Hand-over note: short-stroke air cylinder for clamping fixtures

The customer builds clamping fixtures and needs a double-acting air cylinder with a rear pivot eye. It pushes and pulls a guided tool through 1/2 in (12.7 mm). Their present units bind when the frame flexes, and a worn rod seal means stripping the whole cylinder.

**Work**
- Supply: filtered air, rated to 250 psi (17.2 bar).
- At full pressure, move 225 kg along the rod in either direction, at 50 mm/s.
- With light tooling up to 6 kg, run at 300 mm/s.
- On ordinary shop air at 5.5 bar, push with at least 900 N.
- The customer supplies the valve and the flow controls. The tool runs on its own slides, so there is no side load.

**Fit**
- No more than 70 mm square across the body, and 170 mm from pivot pin to rod tip when closed. Under 3.5 kg.
- Pivot: a 1/2 in pin between bosses 15 mm across and 16 mm apart. The cylinder must follow 8 degrees of misalignment each way. The customer will shape the rest of the bracket to suit us.
- Tool: a 7/16-20 stud that enters the rod end by 16 mm.
- Hoses: 3/8 NPT fittings, both on one side.

**Surroundings and upkeep**
- Dusty machine hall, -20 to 70 °C.
- Nobody will grease the pivot.
- Fitters must be able to change the rod seals with the cylinder in place and the tool off, without opening the pressure chamber's main joints.
- The plant stocks inch threads and inch seals.

**Business**
- 400 a year, in small batches. A mid-priced product: it must be repairable, but not a showpiece.
- We are a machine shop that builds cylinders to order. There is no money for casting patterns, and we own no taper pipe tap.

# The design

**What 225 kg asks of the bore**

The load weighs 225 × 9.81 = 2,207 N. I let a lifted weight take about 70 percent of the theoretical thrust, since seals may take 10 percent and the load must also accelerate. The pull side decides, because the rod takes up some of its area.

A 1.5 in bore has 1,140 mm², which at 1.72 N/mm² pushes 1,960 N. That is less than the weight. A 2 in bore has 2,027 mm² and pushes 3,490 N. A 2.5 in bore adds 56 percent more area that nobody asked for, and its weight. I take 2 in.

The rod end must hold a 7/16-20 thread, 11.1 mm across. A 1/2 in rod would leave a 0.8 mm wall before any wrench flats. A 1 in rod would cut the pull to 2,610 N, or 186 kg at my 70 percent. A 5/8 in rod leaves 1,829 mm² and 3,150 N of pull, which carries 225 kg.

**Landing without cushions**

A 12.7 mm stroke leaves little room for cushions, so piston and blocks meet as plain stops. The full load at 50 mm/s brings 0.28 J, and 6 kg at 300 mm/s brings 0.27 J. I set the limit at 0.3 J.

With an estimated stiffness of 250 kN/mm, the impact is √(2 × 250,000 × 300) = 12.2 kN. With the thrust added, the design load is 15.7 kN. This load, rather than the air pressure, sizes the metal.

**Holding the barrel**

Screwing the barrel into its blocks would cut threads into a 3.2 mm wall and leave the ports' alignment to chance. A rolled-over body can't be reopened. Four tie rods clamp a plain tube between two square blocks, and the ports are lined up before the nuts are tightened.

The blocks are 63.5 mm square, with the rods on a 46.7 mm square. A nut torque of 15 N m gives about 15 / (0.2 × 0.00794) = 9.4 kN per rod, or 38 kN in all. Pressure parts the blocks with only 3.6 kN, and a 15.7 kN landing doesn't open the joint either.

The barrel's end lands carry the clamp load at 37,800 / 257 = 147 MPa. An O-ring seals each end round a spigot inside the groove.

The tie rods are 42CrMo4 with rolled 5/16-24 threads. Each ends in a dog point that stops on the flat floor of a blind hole in the head, which fixes how far it stands out behind the cap.

**A rod seal that comes out forwards**

A bearing sleeve pressed into the head would be simple, but a fitter couldn't renew it from the front. I put rod bearing, packing and wiper into one phosphor bronze gland. It slips into the head with 0.04 mm of play, and a separate steel retainer plate traps its flange.

With the tool and four screws off, the plate lifts away and the gland pulls out by its nose. The tie rods stay tight. Air pushes the gland outward with 443 mm² × 1.72 = 763 N, about 190 N per screw.

Three V-rings seal the rod, and a wave spring keeps the stack tight. The bearing is 15 mm long with a grease groove.

**Piston and rod joint**

The ductile iron piston runs in the chromed bore with 0.1 mm of play. Two U-cups each face their own chamber, with PTFE washers behind them.

A 7/16-20 stud joins rod and piston; adhesive locks the thread and seals it against air. The stud's relief is 9.3 mm across, so 15,700 / 67.9 = 231 MPa if it carries a landing alone, about half its yield. Tightening to 35 N m already puts about 15.8 kN there. While the shoulder stays seated, a landing adds only part of its force. That part, and the relief's fatigue life with it, must be worked out before release.

**An eye that follows the frame**

A plain bushed eye would bind at 8 degrees. I buy a PTFE-lined spherical bearing with a 12.7 mm bore, a ball 15.9 mm wide and a 25.4 mm race, and it needs no grease. It allows 10 degrees of tilt each way.

A tight press fit would close the race on the lined ball. The seat is therefore only 0.01 mm under size, and a conical shoulder and a staked lip hold the race.

Eye and cap are one piece. A bolted eye adds a joint and length, and a welded one puts a weld in the load path. The price is about 1.2 kg of chips from round each eye. Beside the race the steel is 6.4 mm wide and 12.7 mm thick on each side: 15,700 / 161.3 = 97 MPa.

**Making 400 a year**

Cap, head and retainer are milled from S355 bar, which needs no patterns. Barrel, piston, rod and gland are turned, and slots are milled across the piston's landing rings. The rod starts as hardened, chromed bar, so only its ends are cut.

The taper ports are bored and single-point threaded on the lathe, because we have no taper tap. They have 12.7 mm of thread, and a fitting is wrench-tight at 10.3 mm. The steel body pieces are painted, with seats and threads masked.

**Air paths**

There is no wiring. The cap's port leads to a pocket behind the piston, and the head's port to a clearance bore round the rod. At 300 mm/s, air moves through the 9.5 mm passages at 2,027 × 300 / 70.9 = 8.6 m/s. Each face of the piston lands on a ring 1.35 mm wide round a shallow recess. Three slots, 6 mm wide, lead air through the ring to the rim, which is cut back 0.8 mm.

**Putting it together**

1. Press and stake the bearing in the cap.
2. Drive the tie rods into the head with thread locker, by the sockets in their rear ends.
3. Seat the barrel and slide in the piston and rod from the rear.
4. Add the cap, square the blocks on a plate and tighten the nuts crosswise.
5. Fit the loaded gland, the retainer and its screws.
6. Cycle it, and leak-test above rated pressure.

**Check against the brief**

- **Stroke:** met, 12.7 mm.
- **225 kg either way:** met on running thrust, 2,835 N of pull after seal losses. Starting is to be tested. The recess alone would give 2,130 N of push and 1,790 N of pull, both under the load's 2,207 N, and the start would rely on air creeping between the landed faces. The landed ring on both piston faces is therefore cut back from the rim to 150 mm² and slotted, so that air gets round it at once and pulls with (1,829 − 150) × 1.72 × 0.9 = 2,600 N. Whether so narrow a ring stands the landings, at 15,700 / 150 = 105 MPa, is to be tested.
- **50 and 300 mm/s:** to be tested. The landings hold only if the customer's flow controls are set right; anything faster or heavier needs stops on the fixture.
- **900 N at 5.5 bar:** met once the piston has left its stop, 2,027 × 0.55 × 0.9 = 1,003 N. On the stop, the recess alone would give 1,238 × 0.55 = 681 N. With the narrow, slotted ring this start has (2,027 − 150) × 0.55 × 0.9 = 929 N, and is to be tested.
- **Body within 70 mm:** met, 63.7 mm over the label.
- **Pin to rod tip within 170 mm:** met, 152.4 mm.
- **Under 3.5 kg:** about 3.0 kg by estimate; to be weighed.
- **8 degrees of misalignment:** met between the 15 mm bosses. Beyond them the cheeks must stand about 10 mm from the mid-plane and stop short of the tie-rod nuts.
- **Pin, stud and hoses:** met. The rod end's thread is 19 mm deep, and both ports are on one side.
- **-20 to 70 °C, dust and 17.2 bar:** to be tested for leaks and seal wear, cold above all.
- **Pivot without grease:** met by the lined bearing. It has no seals, so its wear in the dust is to be tested.
- **Rod seals changed in place:** met.
- **Inch threads and seals:** met.
- **No patterns, no taper tap:** met; every made piece starts as bar, rod or tube.
- **Mid price, 400 a year:** not costed. Bought parts and machine hours per batch are to be added up before we quote.

Three weak spots remain. The wall behind the rod's wrench flats is only 0.8 mm at the thread's roots, so we still have to work out what tightening torque it stands and state it for the fitters. A retracting landing can load the piston's shoulder seat to about (15.8 + 12.2) kN / 70 mm² = 400 MPa, so the piston's grade of iron, not yet named, must be chosen for that pressure, and the endurance test must look for settling there. And the cylinder lets go of its load when the air is vented. Where the tool can fall, we must fit a pilot-operated check valve straight into the port whose air carries it, with a hand bleed to empty the chamber once the tool is propped and before it is unscrewed. Most such valves are sold for 10 bar, so one that stands this cylinder's pressure is still to be found. How long the seals then hold 225 kg is to be tested.

So holding the load with the air vented is missed for now. The check valve isn't in the model that follows, and the cylinder's release waits for it.

design.py (build123d, millimetres) builds the pieces and their assembly, and ends with product, the parts list, where each made piece names the folder of its shop programs. Its other words: bodies: what moves as one, the first standing still; joins: how the copies of a body hold; joints: a tree, each at 0 in the pose drawn; flexible: thin and springy; stops: copies that meet at the end of a range; order: each copy with the way it comes from, and how far; show: about six seconds of the product at work; set: formed after fitting; part_of: the larger machine; yearly: how many are made in a year; spec: the ratings, loads, sizes and flows of such a product; turn: leaves its place by turning; drives: what moves each axis; tools: tool points with their payload.

FILE: design.py
"""Double-acting tie-rod air cylinder: 2 in bore, 1/2 in stroke, 250 psi, rear eye with a spherical bearing.

Each made piece is built along its own z, with the rod end toward +z and the ports toward +y.
"""
import math

from build123d import *


# Rating
bore = 2 * IN
stroke = 1 / 2 * IN
rated_bar = 17.2
seal_loss = 0.1  # the most that the seals take of the theoretical thrust
load_ratio = 0.7  # share of the theoretical thrust that a lifted mass may weigh
top_speed = 300  # mm/s, with light tooling
landing_joules = 0.3  # the most that the load may bring to the uncushioned end of a stroke
stop_stiffness = 250000  # N/mm, of rod, stud, blocks and tie rods

# Blocks
block = 2.5 * IN
corner_radius = 0.8
edge_break = 0.5
lead_in = 0.5
seal_edge = 0.2  # on the grooves that seals are stretched into
cap_length = 1 * IN
head_length = 1.5 * IN
retainer_square = 2.48 * IN
retainer_length = 3 / 8 * IN
drill_point = 140

# Eye and its wide-series spherical bearing for a 1/2 in pin
eye_radius = 3 / 4 * IN
eye_thickness = 1 / 2 * IN
eye_offset = 7 / 8 * IN
eye_root_radius = 1.5
pin_d = 1 / 2 * IN
ball_d = 7 / 8 * IN
ball_width = 5 / 8 * IN
ball_play = 0.06
ball_chamfer = 0.4
race_d = 1 * IN
race_mouth_d = 21.4
race_mouth_depth = 1
race_chamfer = 0.75
race_press = 0.01  # an M7 seat: light, so that the race does not close on the lined ball; shoulder and stake hold it
seat_d = race_d - race_press
seat_land = 0.2  # on the conical shoulder that the race's chamfer stops on
seat_lip_d = seat_d - 2 * (race_chamfer - seat_land)
stake_ring_d = 27
stake_depth = 0.5
ball_swivel = 10
ball_pose = (-4, -8)

# Tie rods, nuts and retainer screws: 5/16-24 UNF
tie_square = 1.84 * IN
tie_thread_d = 7.89  # class 2A major diameter, 7.73 to 7.91; the standard 2B nuts and tapped holes are drawn at the same size
tie_pitch = IN / 24
tie_shank_d = 7.15  # 9/32 in rod, as the rolling blank: the class 2A pitch diameter is 7.13 to 7.22
tie_chamfer = 0.5
tie_tap_drill = 6.9
tie_seat_depth = 5 / 8 * IN  # to the flat floor that the rod's dog point stops on
tie_tap_depth = 14.2
tie_mouth_d = 8.3
tie_bare_thread = 3 / 8 * IN
dog_d = 13 / 64 * IN
dog_length = 5 / 32 * IN
dog_chamfer = 0.3
socket_flats = 1 / 8 * IN  # for a 1/8 in hex key
socket_depth = 1 / 8 * IN
socket_drill = 3.2
socket_drill_depth = 4
socket_mouth_d = 3.9
tie_rear_thread = 5 / 8 * IN
tie_projection = 5 / 16 * IN
tie_hole_d = 8.2
screw_hole_d = 8.5
screw_length = 7 / 8 * IN
screw_tap_depth = 5 / 8 * IN
screw_drill_depth = 18
screw_head_height = 0.21 * IN
nut_height = 17 / 64 * IN
hex_flats = 1 / 2 * IN
nut_angles = (37, 12, 42, 42)
screw_angles = (21, 39, 42, 42)

# Barrel and the groove that takes it in each block
barrel_d = 2.25 * IN
chrome = 0.02  # plate on the bore
honed_d = bore + 2 * chrome
groove_depth = 5 / 32 * IN
groove_outer_d = 56.3
spigot_d = 49
groove_chamfer = 0.3
barrel_end_d = groove_outer_d - 0.08
barrel_end_length = groove_depth + 0.3
barrel_chamfer = 0.3
barrel_mouth = 0.4  # lead-in for the O-ring
barrel_lead_angle = 30

# O-rings, AS568 -032 and -022: 1/16 in cord, squeezed by 20% once stretched on
cord = 1.78
oring_room = 1.4
oring_groove_width = 2.4
barrel_recess_d = spigot_d + 2 * oring_room

# Ports on the far side: 3/8-18 NPT taper threads to ASME B1.20.1, 0.628 in pitch diameter at the face, which the L1 plug gauge accepts
port_pitch = IN / 18
port_taper = 1 / 16  # on the diameter
port_d = 0.667 * IN  # major diameter at the face
port_minor_d = 0.589 * IN  # at the face
port_thread_depth = 1 / 2 * IN  # a fitting is hand-tight at 6.1 and wrench-tight at 10.3
port_drill = 13.5
port_drill_depth = 15.5
port_mouth_d = 17.3
passage_d = 9.5
passage_depth = 28
cap_port_z = 7 / 16 * IN
port_spacing = 2.25 * IN + stroke
pocket_d = 16
pocket_depth = 17.5
airway_d = 25  # round the rod in the head
airway_depth = 17.5
throat_d = 17  # through the wall between air way and gland seat

# Piston, with grooves for 3/16 in U-cups and back-up washers
piston_d = bore - 0.1
piston_length = 1.125 * IN
piston_land = 1 / 8 * IN
cup_root_d = 1.625 * IN
cup_groove_width = 0.28 * IN
cup_height = 5.2
cup_flare = 0.55  # each lip's preload
backup_thickness = 1 / 16 * IN
scarf_width = 0.3
scarf_angle = 60
recess_d = 1.5 * IN
recess_depth = 0.8
landing_d = 42.4  # outside of the ring that lands on each block: 150 mm² is left between its slots
landing_slots = 3
landing_slot_width = 6
pilot_d = 0.626 * IN  # 0.025 over the rod
pilot_depth = 1 / 4 * IN  # from the piston's face
spanner_hole_d = 5
spanner_hole_depth = 6
spanner_spacing = 1 * IN

# Piston rod, of hardened, chromed and polished cylinder bar, with an NFPA female end: 7/16-20 UNF, flats 1/2 in across
rod_d = 5 / 8 * IN
rod_projection = 5 / 8 * IN
rod_thread_d = 7 / 16 * IN
rod_pitch = IN / 20
rod_tap_drill = 9.9
rod_thread_depth = 3 / 4 * IN
rod_drill_depth = 23
rod_mouth_d = 11.5
rod_end_d = 19 / 32 * IN
rod_end_length = 5 / 16 * IN
rod_end_chamfer = 0.5
rod_ramp = 1  # lead-in for the seals
rod_flats = 1 / 2 * IN
rod_angle = -24
stud_length = 3 / 4 * IN
stud_chamfer = 1
relief_d = 9.3
relief_width = 3.8
relief_ramp = 1.6
relief_radius = 0.8

# Gland: one bronze cartridge with rod bearing, packing and wiper, which pulls out by its nose once the retainer is off.
# The nose is the NFPA pilot for a 5/8 in rod; wave spring and air hold the flange against the retainer.
gland_seat_d = 1.125 * IN
gland_seat_depth = 21 / 32 * IN
gland_d = gland_seat_d - 0.04
gland_end_gap = 0.3
gland_flange_d = 1.375 * IN
gland_flange = 1 / 8 * IN
flange_recess_d = gland_flange_d + 0.6
flange_recess_depth = gland_flange + 0.15  # so that the retainer always seats on the head
gland_groove_d = gland_seat_d - 2 * oring_room
gland_groove_z = 8
gland_nose_d = 1.124 * IN
gland_projection = 1 / 4 * IN
gland_bore = rod_d + 0.05  # the rod's bearing
grease_groove_d = 17
grease_groove_width = 2
gland_lead_length = lead_in / math.tan(math.radians(30))  # for the O-ring
retainer_bore = gland_nose_d + 0.3

# V-packing, 5/8 x 7/8 in, and snap-in wiper for a 5/8 in rod
packing_d = 7 / 8 * IN
vee_count = 3
vee_pitch = 2
vee_depth = 1.5
vee_flare = 0.25  # each lip's preload
male_ring_height = 1.8
female_ring_height = 3.3
support_play = 0.1
spring_outer_d = 21.6
spring_inner_d = 16.8
spring_strip = 0.25
spring_waves = 3
spring_height = 1.6  # fitted; 2.2 free, which gives 28 N
wiper_groove_d = 22.2
wiper_groove_width = 3.2
wiper_mouth_d = 20
wiper_mouth_length = 1.4
wiper_height = 3 / 16 * IN
wiper_flare = 0.3  # the lip's preload

# Label
label_size = (1 * IN, 2 * IN, 0.15)
label_margin = 3.5

# Places along the axis, from the cap's rear face
head_x = cap_length + piston_length + stroke
retainer_x = head_x + head_length
front_x = retainer_x + retainer_length
tip_x = front_x + rod_projection
shoulder_x = cap_length + piston_length - pilot_depth
spring_x = retainer_x - gland_seat_depth
gland_x = spring_x + gland_end_gap
vee_x = spring_x + spring_height + male_ring_height
packing_end_x = vee_x + vee_count * vee_pitch + female_ring_height
axis_z = block / 2

# Sizes that follow
barrel_length = piston_length + stroke + 2 * groove_depth
barrel_lead_length = (barrel_recess_d - honed_d) / 2 / math.tan(math.radians(barrel_lead_angle))
barrel_mouth_length = barrel_mouth / math.tan(math.radians(barrel_lead_angle))
tie_length = tie_projection + head_x + tie_seat_depth
tie_front_thread = tie_bare_thread + tie_seat_depth
head_port_z = cap_port_z + port_spacing - head_x
rod_length = tip_x - shoulder_x
gland_length = front_x + gland_projection - gland_x
flange_z = retainer_x - gland_flange - gland_x
packing_depth = packing_end_x - gland_x
wiper_z = gland_length - wiper_mouth_length - wiper_groove_width
grease_groove_z = (packing_depth + wiper_z - grease_groove_width) / 2
cup_groove_z = (piston_land, piston_length - piston_land - cup_groove_width)
tie_places = [(sx * tie_square / 2, sy * tie_square / 2) for sx, sy in ((-1, 1), (-1, -1), (1, -1), (1, 1))]

ON_BASE = (Align.CENTER, Align.CENTER, Align.MIN)


def point_length(d):
    """Length of a drill's point."""
    return d / 2 / math.tan(math.radians(drill_point / 2))


def section(*points):
    """Half section through the axis, from (radius, z) corners."""
    with BuildSketch(Plane.XZ, mode=Mode.PRIVATE) as sketch:
        Polygon(*points, align=None)
    return sketch.sketch


def rims(part, d, z=None):
    """The round edges of diameter d, at height z if it is given."""
    edges = part.edges().filter_by(GeomType.CIRCLE).filter_by(lambda e: abs(2 * e.radius - d) < 1e-3)
    return edges if z is None else edges.filter_by(lambda e: abs(e.arc_center.Z - z) < 1e-3)


def drilled(d, depth):
    """A blind drilled hole that runs from the origin along -z."""
    with BuildPart(mode=Mode.PRIVATE) as hole:
        revolve(section((0, 0), (d / 2, 0), (d / 2, -depth), (0, -depth - point_length(d))), Axis.Z)
    return hole.part


def sink_depth(d, mouth_d, taper=0):
    """How deep a 90 degree countersink meets a hole that is d across at the face."""
    return (mouth_d - d) / (2 - taper)


def tapped(d, depth, mouth_d, taper=0):
    """A thread at its major diameter, or a bore, with a countersunk mouth, from the origin along -z."""
    sunk = sink_depth(d, mouth_d, taper)
    with BuildPart(mode=Mode.PRIVATE) as hole:
        revolve(section((0, 0), (mouth_d / 2, 0), (mouth_d / 2 - sunk, -sunk), ((d - taper * depth) / 2, -depth), (0, -depth)), Axis.Z)
    return hole.part


def port(z):
    """A taper pipe port in the +y side, with its passage toward the axis."""
    with BuildPart(mode=Mode.PRIVATE) as way:
        with Locations(Plane((0, block / 2, z), z_dir=(0, 1, 0))):
            add(tapped(port_d, port_thread_depth, port_mouth_d, port_taper))
            add(tapped(port_minor_d, port_drill_depth, port_mouth_d, port_taper))
            add(drilled(port_drill, port_drill_depth))
            add(drilled(passage_d, passage_depth))
    return way.part


def barrel_groove(face_z, way):
    """Section of the barrel's groove in the face at face_z; way is +1 or -1, into the block."""
    inner, outer, c = spigot_d / 2, groove_outer_d / 2, groove_chamfer
    corners = [(inner - c, 0), (inner, c), (inner, groove_depth), (outer, groove_depth), (outer, c), (outer + c, 0)]
    return section(*[(r, face_z + way * depth) for r, depth in corners])


def square_block(side, length):
    with BuildPart(mode=Mode.PRIVATE) as blank:
        with BuildSketch():
            RectangleRounded(side, side, corner_radius)
        extrude(amount=length)
        chamfer(blank.faces().filter_by(Plane.XY).edges(), edge_break)
    return blank.part


def hexagon(height, chamfer_both):
    """A nut's or screw head's hexagon on z = 0, its corners turned off at 30 degrees."""
    flat, corner = hex_flats / 2, hex_flats / math.sqrt(3) + 0.1
    drop = (corner - flat) * math.tan(math.radians(30))
    foot = [(flat - 0.1, 0), (corner, drop)] if chamfer_both else [(corner, 0)]
    with BuildPart(mode=Mode.PRIVATE) as head:
        with BuildSketch():
            RegularPolygon(flat, 6, major_radius=False)
        extrude(amount=height)
        revolve(section((0, 0), *foot, (corner, height - drop), (flat - 0.1, height), (0, height)), Axis.Z, mode=Mode.INTERSECT)
    return head.part


def make_cap(staked=True):
    """The rear face is at z = 0. The machines make it unstaked."""
    with BuildPart() as cap:
        add(square_block(block, cap_length))
        # Eye, cut from the same blank
        with BuildSketch(Plane.YZ):
            Rectangle(2 * eye_radius, eye_offset, align=(Align.CENTER, Align.MAX))
            with Locations((0, -eye_offset)):
                Circle(eye_radius)
        extrude(amount=eye_thickness / 2, both=True)
        fillet(cap.faces().filter_by(Plane.XY).sort_by(Axis.Z)[0].inner_wires()[0].edges(), eye_root_radius)
        # Bearing seat; the race is pressed down to a conical shoulder at the far side
        seat, ring, face = seat_d / 2, stake_ring_d / 2, eye_thickness / 2
        pin = Plane((0, 0, -eye_offset), z_dir=(-1, 0, 0))
        about_pin = Axis(pin.origin, pin.z_dir)
        revolve(pin * section((0, face), (seat, face), (seat, race_chamfer - face), (seat_lip_d / 2, seat_land - face), (seat_lip_d / 2, -face), (0, -face)),
                about_pin, mode=Mode.SUBTRACT)
        # A ring punch sinks a groove and closes a lip over the race's upper chamfer; the paint is masked off it
        if staked:
            revolve(pin * section((seat, face), (seat - race_chamfer, face), (seat, face - race_chamfer)), about_pin)
            revolve(pin * section((ring - stake_depth, face), (ring + stake_depth, face), (ring, face - stake_depth)), about_pin, mode=Mode.SUBTRACT)
        else:
            chamfer(rims(cap, seat_d).sort_by(Axis.X)[0], groove_chamfer)  # lead-in on the side that the race enters
        # Barrel groove, air pocket and port
        revolve(barrel_groove(cap_length, -1), Axis.Z, mode=Mode.SUBTRACT)
        with Locations((0, 0, cap_length)):
            add(drilled(pocket_d, pocket_depth), mode=Mode.SUBTRACT)
        chamfer(rims(cap, pocket_d, cap_length), lead_in)
        add(port(cap_port_z), mode=Mode.SUBTRACT)
        # Tie-rod holes
        with Locations(*tie_places):
            Hole(tie_hole_d / 2)
        chamfer(rims(cap, tie_hole_d), groove_chamfer)
    return cap.part


def make_head():
    with BuildPart() as head:
        add(square_block(block, head_length))
        # Air way round the rod, and throat
        Hole(throat_d / 2)
        with Locations(Rot(180, 0, 0)):
            add(drilled(airway_d, airway_depth), mode=Mode.SUBTRACT)
        chamfer(rims(head, airway_d, 0), lead_in)
        # Gland seat, whose floor takes the wave spring, and the recess for the gland's flange
        with Locations((0, 0, head_length)):
            Hole(gland_seat_d / 2, gland_seat_depth)
            Hole(flange_recess_d / 2, flange_recess_depth)
        chamfer(rims(head, flange_recess_d, head_length), groove_chamfer)
        with Locations((0, 0, head_length - flange_recess_depth - gland_lead_length)):
            Cone(gland_seat_d / 2, gland_seat_d / 2 + lead_in, gland_lead_length, align=ON_BASE, mode=Mode.SUBTRACT)
        # Barrel groove and port
        revolve(barrel_groove(0, 1), Axis.Z, mode=Mode.SUBTRACT)
        add(port(head_port_z), mode=Mode.SUBTRACT)
        # Blind corner holes: flat-bottomed from behind for the tie rods, and from the front for the retainer screws
        with Locations(*tie_places):
            Cylinder(tie_tap_drill / 2, tie_seat_depth, align=ON_BASE, mode=Mode.SUBTRACT)
            with Locations(Rot(180, 0, 0)):
                add(tapped(tie_thread_d, tie_tap_depth, tie_mouth_d), mode=Mode.SUBTRACT)
            with Locations((0, 0, head_length)):
                add(drilled(tie_tap_drill, screw_drill_depth), mode=Mode.SUBTRACT)
                add(tapped(tie_thread_d, screw_tap_depth, tie_mouth_d), mode=Mode.SUBTRACT)
    return head.part


def make_retainer():
    with BuildPart() as retainer:
        add(square_block(retainer_square, retainer_length))
        Hole(retainer_bore / 2)
        chamfer(rims(retainer, retainer_bore), lead_in)
        with Locations(*tie_places):
            Hole(screw_hole_d / 2)
        chamfer(rims(retainer, screw_hole_d), groove_chamfer)
    return retainer.part


def make_barrel():
    with BuildPart() as barrel:
        # One half: the end is turned to pilot in its groove, and recessed for the O-ring with a lead-in for the cups
        end, recess, c = barrel_end_d / 2, barrel_recess_d / 2, barrel_chamfer
        revolve(section((recess + barrel_mouth, 0), (end - c, 0), (end, c), (end, barrel_end_length), (barrel_d / 2, barrel_end_length),
                        (barrel_d / 2, barrel_length / 2), (honed_d / 2, barrel_length / 2),
                        (honed_d / 2, oring_groove_width + barrel_lead_length), (recess, oring_groove_width),
                        (recess, barrel_mouth_length)), Axis.Z)
        mirror(about=Plane.XY.offset(barrel_length / 2))
    return barrel.part


def make_tie_rod():
    """The nut's end is at z = 0."""
    with BuildPart() as tie:
        Cylinder(tie_shank_d / 2, tie_length - tie_front_thread, align=ON_BASE)
        # Rolled threads stand above the shank
        Cylinder(tie_thread_d / 2, tie_rear_thread, align=ON_BASE)
        chamfer(rims(tie, tie_thread_d, 0), tie_chamfer)
        # The front one ends in a dog point, which passes the tap's lead and stops on the hole's floor
        major, dog, start, neck = tie_thread_d / 2, dog_d / 2, tie_length - tie_front_thread, tie_length - dog_length
        revolve(section((0, start), (major, start), (major, neck - major + dog), (dog, neck), (dog, tie_length), (0, tie_length)), Axis.Z)
        chamfer(rims(tie, dog_d, tie_length), dog_chamfer)
        # Hexagon socket, to drive the rod home and to hold it against its nut
        with Locations(Rot(180, 0, 0)):
            add(drilled(socket_drill, socket_drill_depth), mode=Mode.SUBTRACT)
            add(tapped(socket_drill, socket_depth, socket_mouth_d), mode=Mode.SUBTRACT)
        with BuildSketch():
            RegularPolygon(socket_flats / 2, 6, major_radius=False)
        extrude(amount=socket_depth, mode=Mode.SUBTRACT)
    return tie.part


def make_piston():
    with BuildPart() as piston:
        # Each face is cut back from the rim to a narrow landing ring
        ring, foot, rim = landing_d / 2, landing_d / 2 + recess_depth, piston_d / 2
        revolve(section((0, 0), (ring, 0), (foot, recess_depth), (rim, recess_depth), (rim, piston_length - recess_depth),
                        (foot, piston_length - recess_depth), (ring, piston_length), (0, piston_length)), Axis.Z)
        chamfer(rims(piston, piston_d), lead_in)
        # Cup grooves
        for z in cup_groove_z:
            with BuildSketch(Plane.XY.offset(z)):
                Circle(piston_d)
                Circle(cup_root_d / 2, mode=Mode.SUBTRACT)
            extrude(amount=cup_groove_width, mode=Mode.SUBTRACT)
            chamfer(rims(piston, piston_d, z) + rims(piston, piston_d, z + cup_groove_width), seal_edge)
        # Recesses let the air under the piston at each end of the stroke, and slots lead it through the landing ring to the rim
        for face_z, way in ((0, 1), (piston_length, -1)):
            floor_z = face_z + way * recess_depth
            revolve(section((0, face_z), (recess_d / 2 + recess_depth, face_z), (recess_d / 2, floor_z), (0, floor_z)), Axis.Z, mode=Mode.SUBTRACT)
            with Locations((0, 0, face_z)):
                with PolarLocations((recess_d / 2 + foot) / 2, landing_slots):
                    Box(landing_slot_width, landing_slot_width, 2 * recess_depth, mode=Mode.SUBTRACT)
        # Thread and pilot for the rod; the countersink clears the radius of the stud's relief
        with Locations((0, 0, piston_length - pilot_depth)):
            add(tapped(rod_thread_d, piston_length, rod_mouth_d), mode=Mode.SUBTRACT)
        with Locations((0, 0, piston_length)):
            Hole(pilot_d / 2, pilot_depth)
        chamfer(rims(piston, pilot_d, piston_length - recess_depth), lead_in)
        # Holes for a pin spanner
        with Locations(Pos(0, 0, recess_depth) * Rot(180, 0, 0)):
            with GridLocations(spanner_spacing, 0, 2, 1):
                add(drilled(spanner_hole_d, spanner_hole_depth), mode=Mode.SUBTRACT)
    return piston.part


def make_piston_rod():
    """The shoulder that seats in the piston is at z = 0."""
    neck_z = rod_length - rod_end_length
    with BuildPart() as rod:
        stud, shaft, end = rod_thread_d / 2, rod_d / 2, rod_end_d / 2
        revolve(section((0, -stud_length), (stud - stud_chamfer, -stud_length), (stud, stud_chamfer - stud_length),  # stud
                        (stud, -relief_width), (relief_d / 2, relief_ramp - relief_width), (relief_d / 2, 0), (shaft - lead_in, 0),
                        (shaft, lead_in), (shaft, neck_z - rod_ramp), (end, neck_z), (end, rod_length - rod_end_chamfer),
                        (end - rod_end_chamfer, rod_length), (0, rod_length)), Axis.Z)
        fillet(rims(rod, relief_d), relief_radius)
        # Wrench flats
        with BuildSketch(Plane.XY.offset(neck_z)):
            Rectangle(rod_d + 2, rod_d + 2)
            Rectangle(rod_flats, rod_d + 2, mode=Mode.SUBTRACT)
        extrude(amount=rod_end_length, mode=Mode.SUBTRACT)
        # Female end
        with Locations((0, 0, rod_length)):
            add(drilled(rod_tap_drill, rod_drill_depth), mode=Mode.SUBTRACT)
            add(tapped(rod_thread_d, rod_thread_depth, rod_mouth_d), mode=Mode.SUBTRACT)
    return rod.part


def make_gland():
    """The inner end is at z = 0."""
    with BuildPart() as gland:
        # Pilot and flange
        Cylinder(gland_d / 2, flange_z, align=ON_BASE)
        with Locations((0, 0, flange_z)):
            Cylinder(gland_flange_d / 2, gland_flange, align=ON_BASE)
            # Nose
            Cylinder(gland_nose_d / 2, gland_length - flange_z, align=ON_BASE)
        chamfer(rims(gland, gland_d, 0) + rims(gland, gland_flange_d, flange_z) + rims(gland, gland_nose_d, gland_length), lead_in)
        # O-ring groove
        with BuildSketch(Plane.XY.offset(gland_groove_z)):
            Circle(gland_d)
            Circle(gland_groove_d / 2, mode=Mode.SUBTRACT)
        extrude(amount=oring_groove_width / 2, both=True, mode=Mode.SUBTRACT)
        chamfer([rim for side in (-1, 1) for rim in rims(gland, gland_d, gland_groove_z + side * oring_groove_width / 2)], seal_edge)
        # Packing chamber, and the rod's bearing with its grease groove
        Hole(gland_bore / 2)
        Cylinder(packing_d / 2, packing_depth, align=ON_BASE, mode=Mode.SUBTRACT)
        chamfer(rims(gland, packing_d, 0), lead_in)
        chamfer(rims(gland, gland_bore, packing_depth), groove_chamfer)
        with Locations((0, 0, grease_groove_z)):
            Cylinder(grease_groove_d / 2, grease_groove_width, align=ON_BASE, mode=Mode.SUBTRACT)
        # Wiper groove and mouth
        with Locations((0, 0, wiper_z)):
            Cylinder(wiper_groove_d / 2, wiper_groove_width, align=ON_BASE, mode=Mode.SUBTRACT)
            Cylinder(wiper_mouth_d / 2, gland_length, align=ON_BASE, mode=Mode.SUBTRACT)
        chamfer(rims(gland, wiper_mouth_d, gland_length), groove_chamfer)
    return gland.part


def make_bearing_race():
    with BuildPart() as race:
        outer, half, mouth = race_d / 2, eye_thickness / 2, race_mouth_d / 2
        side = [(outer, half - race_chamfer), (outer - race_chamfer, half), (mouth, half), (mouth - 2 * race_mouth_depth, half - race_mouth_depth)]
        revolve(section(*side, *[(r, -z) for r, z in reversed(side)]), Axis.Z)
        Sphere((ball_d + ball_play) / 2, mode=Mode.SUBTRACT)
    return race.part


def make_bearing_ball():
    with BuildPart() as ball:
        Sphere(ball_d / 2)
        Box(2 * ball_d, 2 * ball_d, ball_width, mode=Mode.INTERSECT)
        Hole(pin_d / 2)
        chamfer(rims(ball, pin_d), ball_chamfer)
    return ball.part


def make_nut():
    with BuildPart() as nut:
        add(hexagon(nut_height, chamfer_both=True))
        Hole(tie_thread_d / 2)
    return nut.part


def make_retainer_screw():
    with BuildPart() as screw:
        add(hexagon(screw_head_height, chamfer_both=False))
        with Locations((0, 0, -screw_length)):
            Cylinder(tie_thread_d / 2, screw_length, align=ON_BASE)
        chamfer(rims(screw, tie_thread_d, -screw_length), tie_chamfer)
    return screw.part


def make_piston_cup():
    """Heel on z = 0, lips toward +z, flared as moulded."""
    with BuildPart() as cup:
        middle, half = (cup_root_d + bore) / 4, (bore - cup_root_d) / 4
        side = [(half - 0.15, 0), (half - 0.15, 0.35 * cup_height), (half + cup_flare, cup_height), (half - 1, cup_height - 0.7), (0.4, 0.4 * cup_height)]
        revolve(section(*[(middle + w, z) for w, z in side], *[(middle - w, z) for w, z in reversed(side)]), Axis.Z)
    return cup.part


def make_backup_washer():
    with BuildPart() as washer:
        Cylinder(piston_d / 2, backup_thickness, align=ON_BASE)
        Hole(cup_root_d / 2 + support_play / 2)
        # Scarf cut
        with Locations((bore / 2, 0, backup_thickness / 2)):
            Box(bore / 2, scarf_width, bore / 4, rotation=(scarf_angle, 0, 0), mode=Mode.SUBTRACT)
    return washer.part


def chevron(height, grow_low, grow_high, vee_low, vee_high):
    """Section of a ring of the packing stack: each end is flat or a V, and grows beyond the chamber's width by so much a side."""
    middle, half = (packing_d + rod_d) / 4, (packing_d - rod_d) / 4
    slope = vee_depth / half
    low, high = half + grow_low, half + grow_high
    low_z, high_z = -grow_low * slope * vee_low, height - grow_high * slope * vee_high
    return section((middle - low, low_z), (middle, vee_depth * vee_low), (middle + low, low_z),
                   (middle + high, high_z), (middle, height + vee_depth * vee_high), (middle - high, high_z))


def make_vee_ring():
    with BuildPart() as ring:  # lips toward the pressure
        revolve(chevron(vee_pitch, vee_flare, 0, vee_low=True, vee_high=True), Axis.Z)
    return ring.part


def make_male_support_ring():
    with BuildPart() as ring:
        revolve(chevron(male_ring_height, -support_play, -support_play, vee_low=False, vee_high=True), Axis.Z)
    return ring.part


def make_female_support_ring():
    with BuildPart() as ring:
        revolve(chevron(female_ring_height, -support_play, -support_play, vee_low=True, vee_high=False), Axis.Z)
    return ring.part


def make_wave_spring():
    rise, turns = (spring_height - spring_strip) / 2, [2 * math.pi * k / (12 * spring_waves) for k in range(12 * spring_waves)]
    with BuildPart() as spring:
        with BuildLine(mode=Mode.PRIVATE):
            inner, outer = [Spline([(d / 2 * math.cos(t), d / 2 * math.sin(t), rise * (1 - math.cos(spring_waves * t))) for t in turns], periodic=True)
                            for d in (spring_inner_d, spring_outer_d)]
        add(Solid.extrude(Face.make_surface_from_curves(inner.edge(), outer.edge()), (0, 0, spring_strip)))
    return spring.part


def make_wiper():
    with BuildPart() as wiper:
        shaft, heel, neck = rod_d / 2, wiper_groove_d / 2 + wiper_flare, wiper_mouth_d / 2 - 0.2
        revolve(section((shaft + 0.4, 0), (heel, 0), (heel, wiper_groove_width), (neck, wiper_groove_width), (shaft + 0.5, wiper_height),
                        (shaft - wiper_flare, wiper_height), (shaft + 0.4, wiper_groove_width)), Axis.Z)
    return wiper.part


def make_barrel_oring():
    with BuildPart() as ring:
        Torus((spigot_d + oring_room) / 2, cord / 2)
    return ring.part


def make_gland_oring():
    with BuildPart() as ring:
        Torus((gland_groove_d + oring_room) / 2, cord / 2)
    return ring.part


def make_label():
    with BuildPart() as label:
        with BuildSketch():
            RectangleRounded(*label_size[:2], corner_radius)
        extrude(amount=label_size[2])
    return label.part


def at(x, place=(0, 0), turn=0, backward=False):
    """A piece's place along the cylinder, off its axis by place and turned about its own."""
    return Pos(x, 0, axis_z) * Rot(0, 90, 0) * Pos(*place) * Rot(0, 0, turn) * Rot(180 * backward, 0, 0)


pivot = (-eye_offset, 0, axis_z)
rear_heel_x = cap_length + cup_groove_z[0] + cup_groove_width - backup_thickness
front_heel_x = cap_length + cup_groove_z[1] + backup_thickness

if __name__ == "__main__":
    tie_rod, nut, screw = make_tie_rod(), make_nut(), make_retainer_screw()
    cup, backup, vee, barrel_oring = make_piston_cup(), make_backup_washer(), make_vee_ring(), make_barrel_oring()
    assembly = Compound(children=[
        at(0) * make_cap(),  # Cap-1
        Pos(pivot) * make_bearing_race(),  # Bearing race-1
        Pos(pivot) * Rot(*ball_pose, 0) * make_bearing_ball(),  # Bearing ball-1
        at(cap_length - groove_depth) * make_barrel(),  # Barrel-1
        at(cap_length - groove_depth + cord / 2) * barrel_oring,  # Barrel O-ring-1
        at(head_x + groove_depth - cord / 2) * barrel_oring,  # Barrel O-ring-2
        at(head_x) * make_head(),  # Head-1
        *[at(-tie_projection, place) * tie_rod for place in tie_places],  # Tie rod
        *[at(0, place, turn, backward=True) * nut for place, turn in zip(tie_places, nut_angles)],  # Nut
        at(cap_length, turn=rod_angle) * make_piston(),  # Piston-1
        at(rear_heel_x, backward=True) * cup,  # Piston cup-1
        at(front_heel_x) * cup,  # Piston cup-2
        at(rear_heel_x) * backup,  # Back-up washer-1
        at(front_heel_x, backward=True) * backup,  # Back-up washer-2
        at(shoulder_x, turn=rod_angle) * make_piston_rod(),  # Piston rod-1
        at(spring_x) * make_wave_spring(),  # Wave spring-1
        at(spring_x + spring_height) * make_male_support_ring(),  # Male support ring-1
        *[at(vee_x + k * vee_pitch) * vee for k in range(vee_count)],  # V-ring
        at(packing_end_x - female_ring_height) * make_female_support_ring(),  # Female support ring-1
        at(gland_x) * make_gland(),  # Gland-1
        at(gland_x + gland_groove_z) * make_gland_oring(),  # Gland O-ring-1
        at(gland_x + wiper_z) * make_wiper(),  # Wiper-1
        at(retainer_x) * make_retainer(),  # Retainer-1
        *[at(front_x, place, turn) * screw for place, turn in zip(tie_places, screw_angles)],  # Retainer screw
        Pos(retainer_x - label_margin - label_size[0] / 2, 0, block) * make_label(),  # Label-1
    ])

paint = "#c4c9cc paint"
steel = "structural steel S355"
push_newtons = round(rated_bar / 10 * math.pi / 4 * bore ** 2, -1)
pull_newtons = round(rated_bar / 10 * math.pi / 4 * (bore ** 2 - rod_d ** 2), -1)
payload_kg = round(load_ratio * pull_newtons / 9.81)
landing_newtons = round(push_newtons + math.sqrt(2 * stop_stiffness * 1000 * landing_joules), -2)
bearing = "spherical plain bearing 1/2 x 1 x 5/8 in, PTFE-lined, wide series"
forward, rearward, upward = [1, 0, 0], [-1, 0, 0], [0, 0, 1]
pin_axis = list(Plane(Rot(*ball_pose, 0)).z_dir)
level_tilt, level_lean = ball_pose


def thread(male, d, pitch, z0, z1, place=(0, 0)):
    return {"male": male, "d": d, "pitch": pitch, "from": [*place, z0], "to": [*place, z1]}


def port_thread(z):
    return {"male": False, "d": port_d, "pitch": port_pitch, "from": [0, block / 2, z], "to": [0, block / 2 - port_thread_depth, z]}


def put(copies, way, travel):
    return {"put": copies, "from": way, "travel": travel}


def four(name):
    return [f"{name}-{k}" for k in range(1, 5)]


product = {
    "name": "Tie-rod air cylinder, 2 in bore x 1/2 in stroke, spherical rear eye",
    "yearly": 400,
    "pieces": {
        "Cap": {"folder": "cap", "material": steel, "finish": paint, "set": True, "threads": [port_thread(cap_port_z)]},
        "Head": {"folder": "head", "material": steel, "finish": paint,
                 "threads": [port_thread(head_port_z), *[thread(False, tie_thread_d, tie_pitch, z0, z1, place) for place in tie_places
                                                         for z0, z1 in ((0, tie_tap_depth), (head_length, head_length - screw_tap_depth))]]},
        "Retainer": {"folder": "retainer", "material": steel, "finish": paint},
        "Barrel": {"folder": "barrel", "material": steel, "finish": paint, "inside": "chrome"},
        "Tie rod": {"folder": "tie_rod", "material": "alloy steel 42CrMo4", "finish": paint,
                    "threads": [thread(True, tie_thread_d, tie_pitch, 0, tie_rear_thread),
                                thread(True, tie_thread_d, tie_pitch, tie_length - dog_length, tie_length - tie_front_thread)]},
        "Piston": {"folder": "piston", "material": "ductile iron", "finish": "cast iron",
                   "threads": [thread(False, rod_thread_d, rod_pitch, piston_length - pilot_depth, recess_depth)]},
        "Piston rod": {"folder": "piston_rod", "material": "hardened shaft steel", "finish": "#d2c2ac chrome",  # plated as sold, under an amber film of preserving oil
                       "threads": [thread(True, rod_thread_d, rod_pitch, -stud_length, -relief_width),
                                   thread(False, rod_thread_d, rod_pitch, rod_length, rod_length - rod_thread_depth)]},
        "Gland": {"folder": "gland", "material": "phosphor bronze", "finish": "bronze"},
        "Bearing race": {"bought": bearing, "material": "steel", "finish": "#b09a80 steel", "grams": 15},
        "Bearing ball": {"bought": bearing, "material": "bearing steel 100Cr6", "finish": "#43464c steel", "grams": 24},
        "Nut": {"bought": "hex nut 5/16-24 UNF, grade 8", "material": "steel", "finish": paint, "grams": 5,
                "threads": [thread(False, tie_thread_d, tie_pitch, 0, nut_height)]},
        "Retainer screw": {"bought": "hex cap screw 5/16-24 UNF x 7/8 in, grade 8, with locking patch", "material": "steel", "finish": paint, "grams": 14,
                           "threads": [thread(True, tie_thread_d, tie_pitch, 0, -screw_length)]},
        "Piston cup": {"bought": "U-cup seal 1 5/8 x 2 in, NBR 80 Shore A", "material": "rubber NBR", "finish": "black rubber", "grams": 3},
        "Back-up washer": {"bought": "PTFE back-up ring 1 5/8 x 2 x 1/16 in, scarf cut", "material": "PTFE", "finish": "white plastic", "grams": 2, "flexible": True},
        "V-ring": {"bought": "V-packing seal ring 5/8 x 7/8 in, NBR", "material": "rubber NBR", "finish": "black rubber", "grams": 0.5},
        "Male support ring": {"bought": "V-packing male adapter 5/8 x 7/8 in", "material": "acetal (POM)", "finish": "white plastic", "grams": 0.6},
        "Female support ring": {"bought": "V-packing female adapter 5/8 x 7/8 in", "material": "acetal (POM)", "finish": "white plastic", "grams": 0.6},
        "Wave spring": {"bought": "wave spring washer 16.8 x 21.6 x 0.25, free height 2.2", "material": "spring steel", "finish": "blackened steel", "grams": 0.4, "flexible": True},
        "Wiper": {"bought": "snap-in rod wiper 5/8 in, polyurethane", "material": "TPU", "finish": "#4a3a22 plastic", "grams": 0.8},
        "Barrel O-ring": {"bought": "O-ring AS568-032, 47.35 x 1.78, NBR 70", "material": "rubber NBR", "finish": "black rubber", "grams": 0.5},
        "Gland O-ring": {"bought": "O-ring AS568-022, 25.12 x 1.78, NBR 70", "material": "rubber NBR", "finish": "black rubber", "grams": 0.3},
        "Label": {"bought": "self-adhesive polyester label 1 x 2 in", "material": "PET", "finish": "#b4b9ba plastic", "grams": 0.3},
    },
    "bodies": {
        "body": ["Cap-1"],
        "rod": ["Piston rod-1", "Piston-1", "Piston cup-1", "Piston cup-2", "Back-up washer-1", "Back-up washer-2"],
        "ball": ["Bearing ball-1"],
    },
    "joins": [
        ["Bearing race-1", "Cap-1", "press"],
        ["Cap-1", "Bearing race-1", "stake"],
        ["Piston-1", "Piston rod-1", "glue"],  # tightened to 35 N m; anaerobic adhesive locks and seals the degreased thread
        *[[tie, "Head-1", "glue"] for tie in four("Tie rod")],  # driven home at 4 N m with thread locker, so that they stay in when the nuts come off
        ["Label-1", "Head-1", "glue"],  # self-adhesive
    ],
    "joints": [
        # Nothing keys the rod, so it can also be turned by its flats against its seals' friction; only the stroke is listed
        {"name": "stroke", "type": "slide", "on": "body", "moves": "rod", "at": [tip_x, 0, axis_z], "axis": forward, "range": [0, stroke]},
        {"name": "pivot", "type": "ball", "on": "body", "moves": "ball", "at": pivot, "axis": pin_axis,
         "range": {"tilt": [level_tilt - ball_swivel, level_tilt + ball_swivel],
                   "lean": [level_lean - ball_swivel, level_lean + ball_swivel], "turn": [-180, 180]}},
    ],
    "stops": [
        {"joint": "stroke", "at": 0, "between": ["Piston-1", "Cap-1"]},
        {"joint": "stroke", "at": stroke, "between": ["Piston-1", "Head-1"]},
    ],
    # Supply: filtered air to 17.2 bar from the host's 5/2 valve; the cap port extends, the head port retracts.
    # There is nothing electric. The host's dump valve is the emergency stop.
    # Rated is the pull and peak the push, both theoretical.
    # There are no cushions, so the host's meter-out flow controls keep each landing under 0.3 J: 50 mm/s with the full payload, top speed with up to 6 kg.
    # A landing then gives 15.7 kN, or 230 MPa in the stud's relief, half its yield. Anything faster or heavier needs the host's own stops.
    "drives": [{"joint": "stroke", "by": ["Barrel-1", "Piston-1"], "rated": pull_newtons, "peak": push_newtons, "speed": top_speed, "brake": False}],
    # The mass that it lifts either way along the rod at 17.2 bar, at 50 mm/s; pushing only, 250 kg at 45 mm/s
    "tools": [{"on": "Piston rod-1", "at": [tip_x, 0, axis_z], "payload_kg": payload_kg}],
    "part_of": "clamping fixture",
    "order": [
        {"put": ["Head-1"]},
        put(["Barrel O-ring-2"], rearward, 15),
        put(four("Tie rod"), rearward, 25),
        put(["Barrel-1"], rearward, 90),
        {"group": "piston", "steps": [
            {"put": ["Piston-1"]},
            put(["Piston rod-1"], forward, 35),
            put(["Back-up washer-1"], rearward, 20),
            put(["Back-up washer-2"], forward, 95),
            put(["Piston cup-1"], rearward, 20),
            put(["Piston cup-2"], forward, 95),
        ]},
        put(["@piston"], rearward, 145),
        {"group": "cap", "steps": [
            {"put": ["Cap-1"]},
            put(["Bearing race-1", "Bearing ball-1"], upward, 45),
            put(["Barrel O-ring-1"], forward, 15),
        ]},
        put(["@cap"], rearward, 45),
        put(four("Nut"), rearward, 15),
        {"group": "gland", "steps": [
            {"put": ["Gland-1"]},
            put(["Wiper-1"], forward, 12),
            put(["Female support ring-1"], rearward, 22),
            *[put([f"V-ring-{k}"], rearward, 22) for k in range(vee_count, 0, -1)],
            put(["Male support ring-1"], rearward, 15),
            put(["Wave spring-1"], rearward, 15),
            put(["Gland O-ring-1"], rearward, 15),
        ]},
        put(["@gland"], forward, 50),
        put(["Retainer-1"], forward, 35),
        put(four("Retainer screw"), forward, 30),
        put(["Label-1"], upward, 15),
    ],
    "show": [
        {"move": {"pivot.tilt": level_tilt, "pivot.lean": level_lean}, "seconds": 0.6},
        {"move": {"stroke": stroke, "pivot.turn": 30}, "seconds": 0.9},
        {"move": {"stroke": 0, "pivot.turn": 0}, "seconds": 0.9},
        {"move": {"stroke": stroke, "pivot.tilt": level_tilt + ball_swivel}, "seconds": 0.9},
        {"move": {"stroke": 0, "pivot.tilt": level_tilt, "pivot.lean": level_lean - ball_swivel}, "seconds": 0.9},
        {"move": {"stroke": stroke, "pivot.lean": level_lean + ball_swivel}, "seconds": 0.9},
        {"move": {"stroke": 0, "pivot.tilt": 0, "pivot.lean": 0}, "seconds": 0.9},
    ],
    "spec": {
        "size": [6.75 * IN, block, block],
        "grams": 3000,
        "landing_joules": landing_joules,
        "mates": [["Cap-1", "3/8 NPT"], ["Head-1", "3/8 NPT"], ["Piston rod-1", "7/16-20"]],
        "work": [{"drive": "stroke", "by": "fluid", "out": "stroke", "travel": stroke, "newtons": (1 - seal_loss) * thrust, "rated": thrust}
                 for thrust in (push_newtons, pull_newtons)],
        "loads": [
            {"in": "Barrel-1", "bar": rated_bar},
            {"joint": "stroke", "newtons": landing_newtons},
            {"on": "Bearing race-1", "newtons": push_newtons, "way": rearward, "at": pivot},
        ],
        "flows": [
            {"of": "air", "bar": rated_bar, "in": [cap_port_z, block / 2 - 2, axis_z], "out": [cap_length - 2, 0, axis_z], "bore": 9},
            {"of": "air", "bar": rated_bar, "in": [cap_port_z + port_spacing, block / 2 - 2, axis_z], "out": [head_x - stroke / 2, bore / 3, axis_z], "bore": 4.5},  # the ring round the rod is 4.6 wide
        ],
    },
}
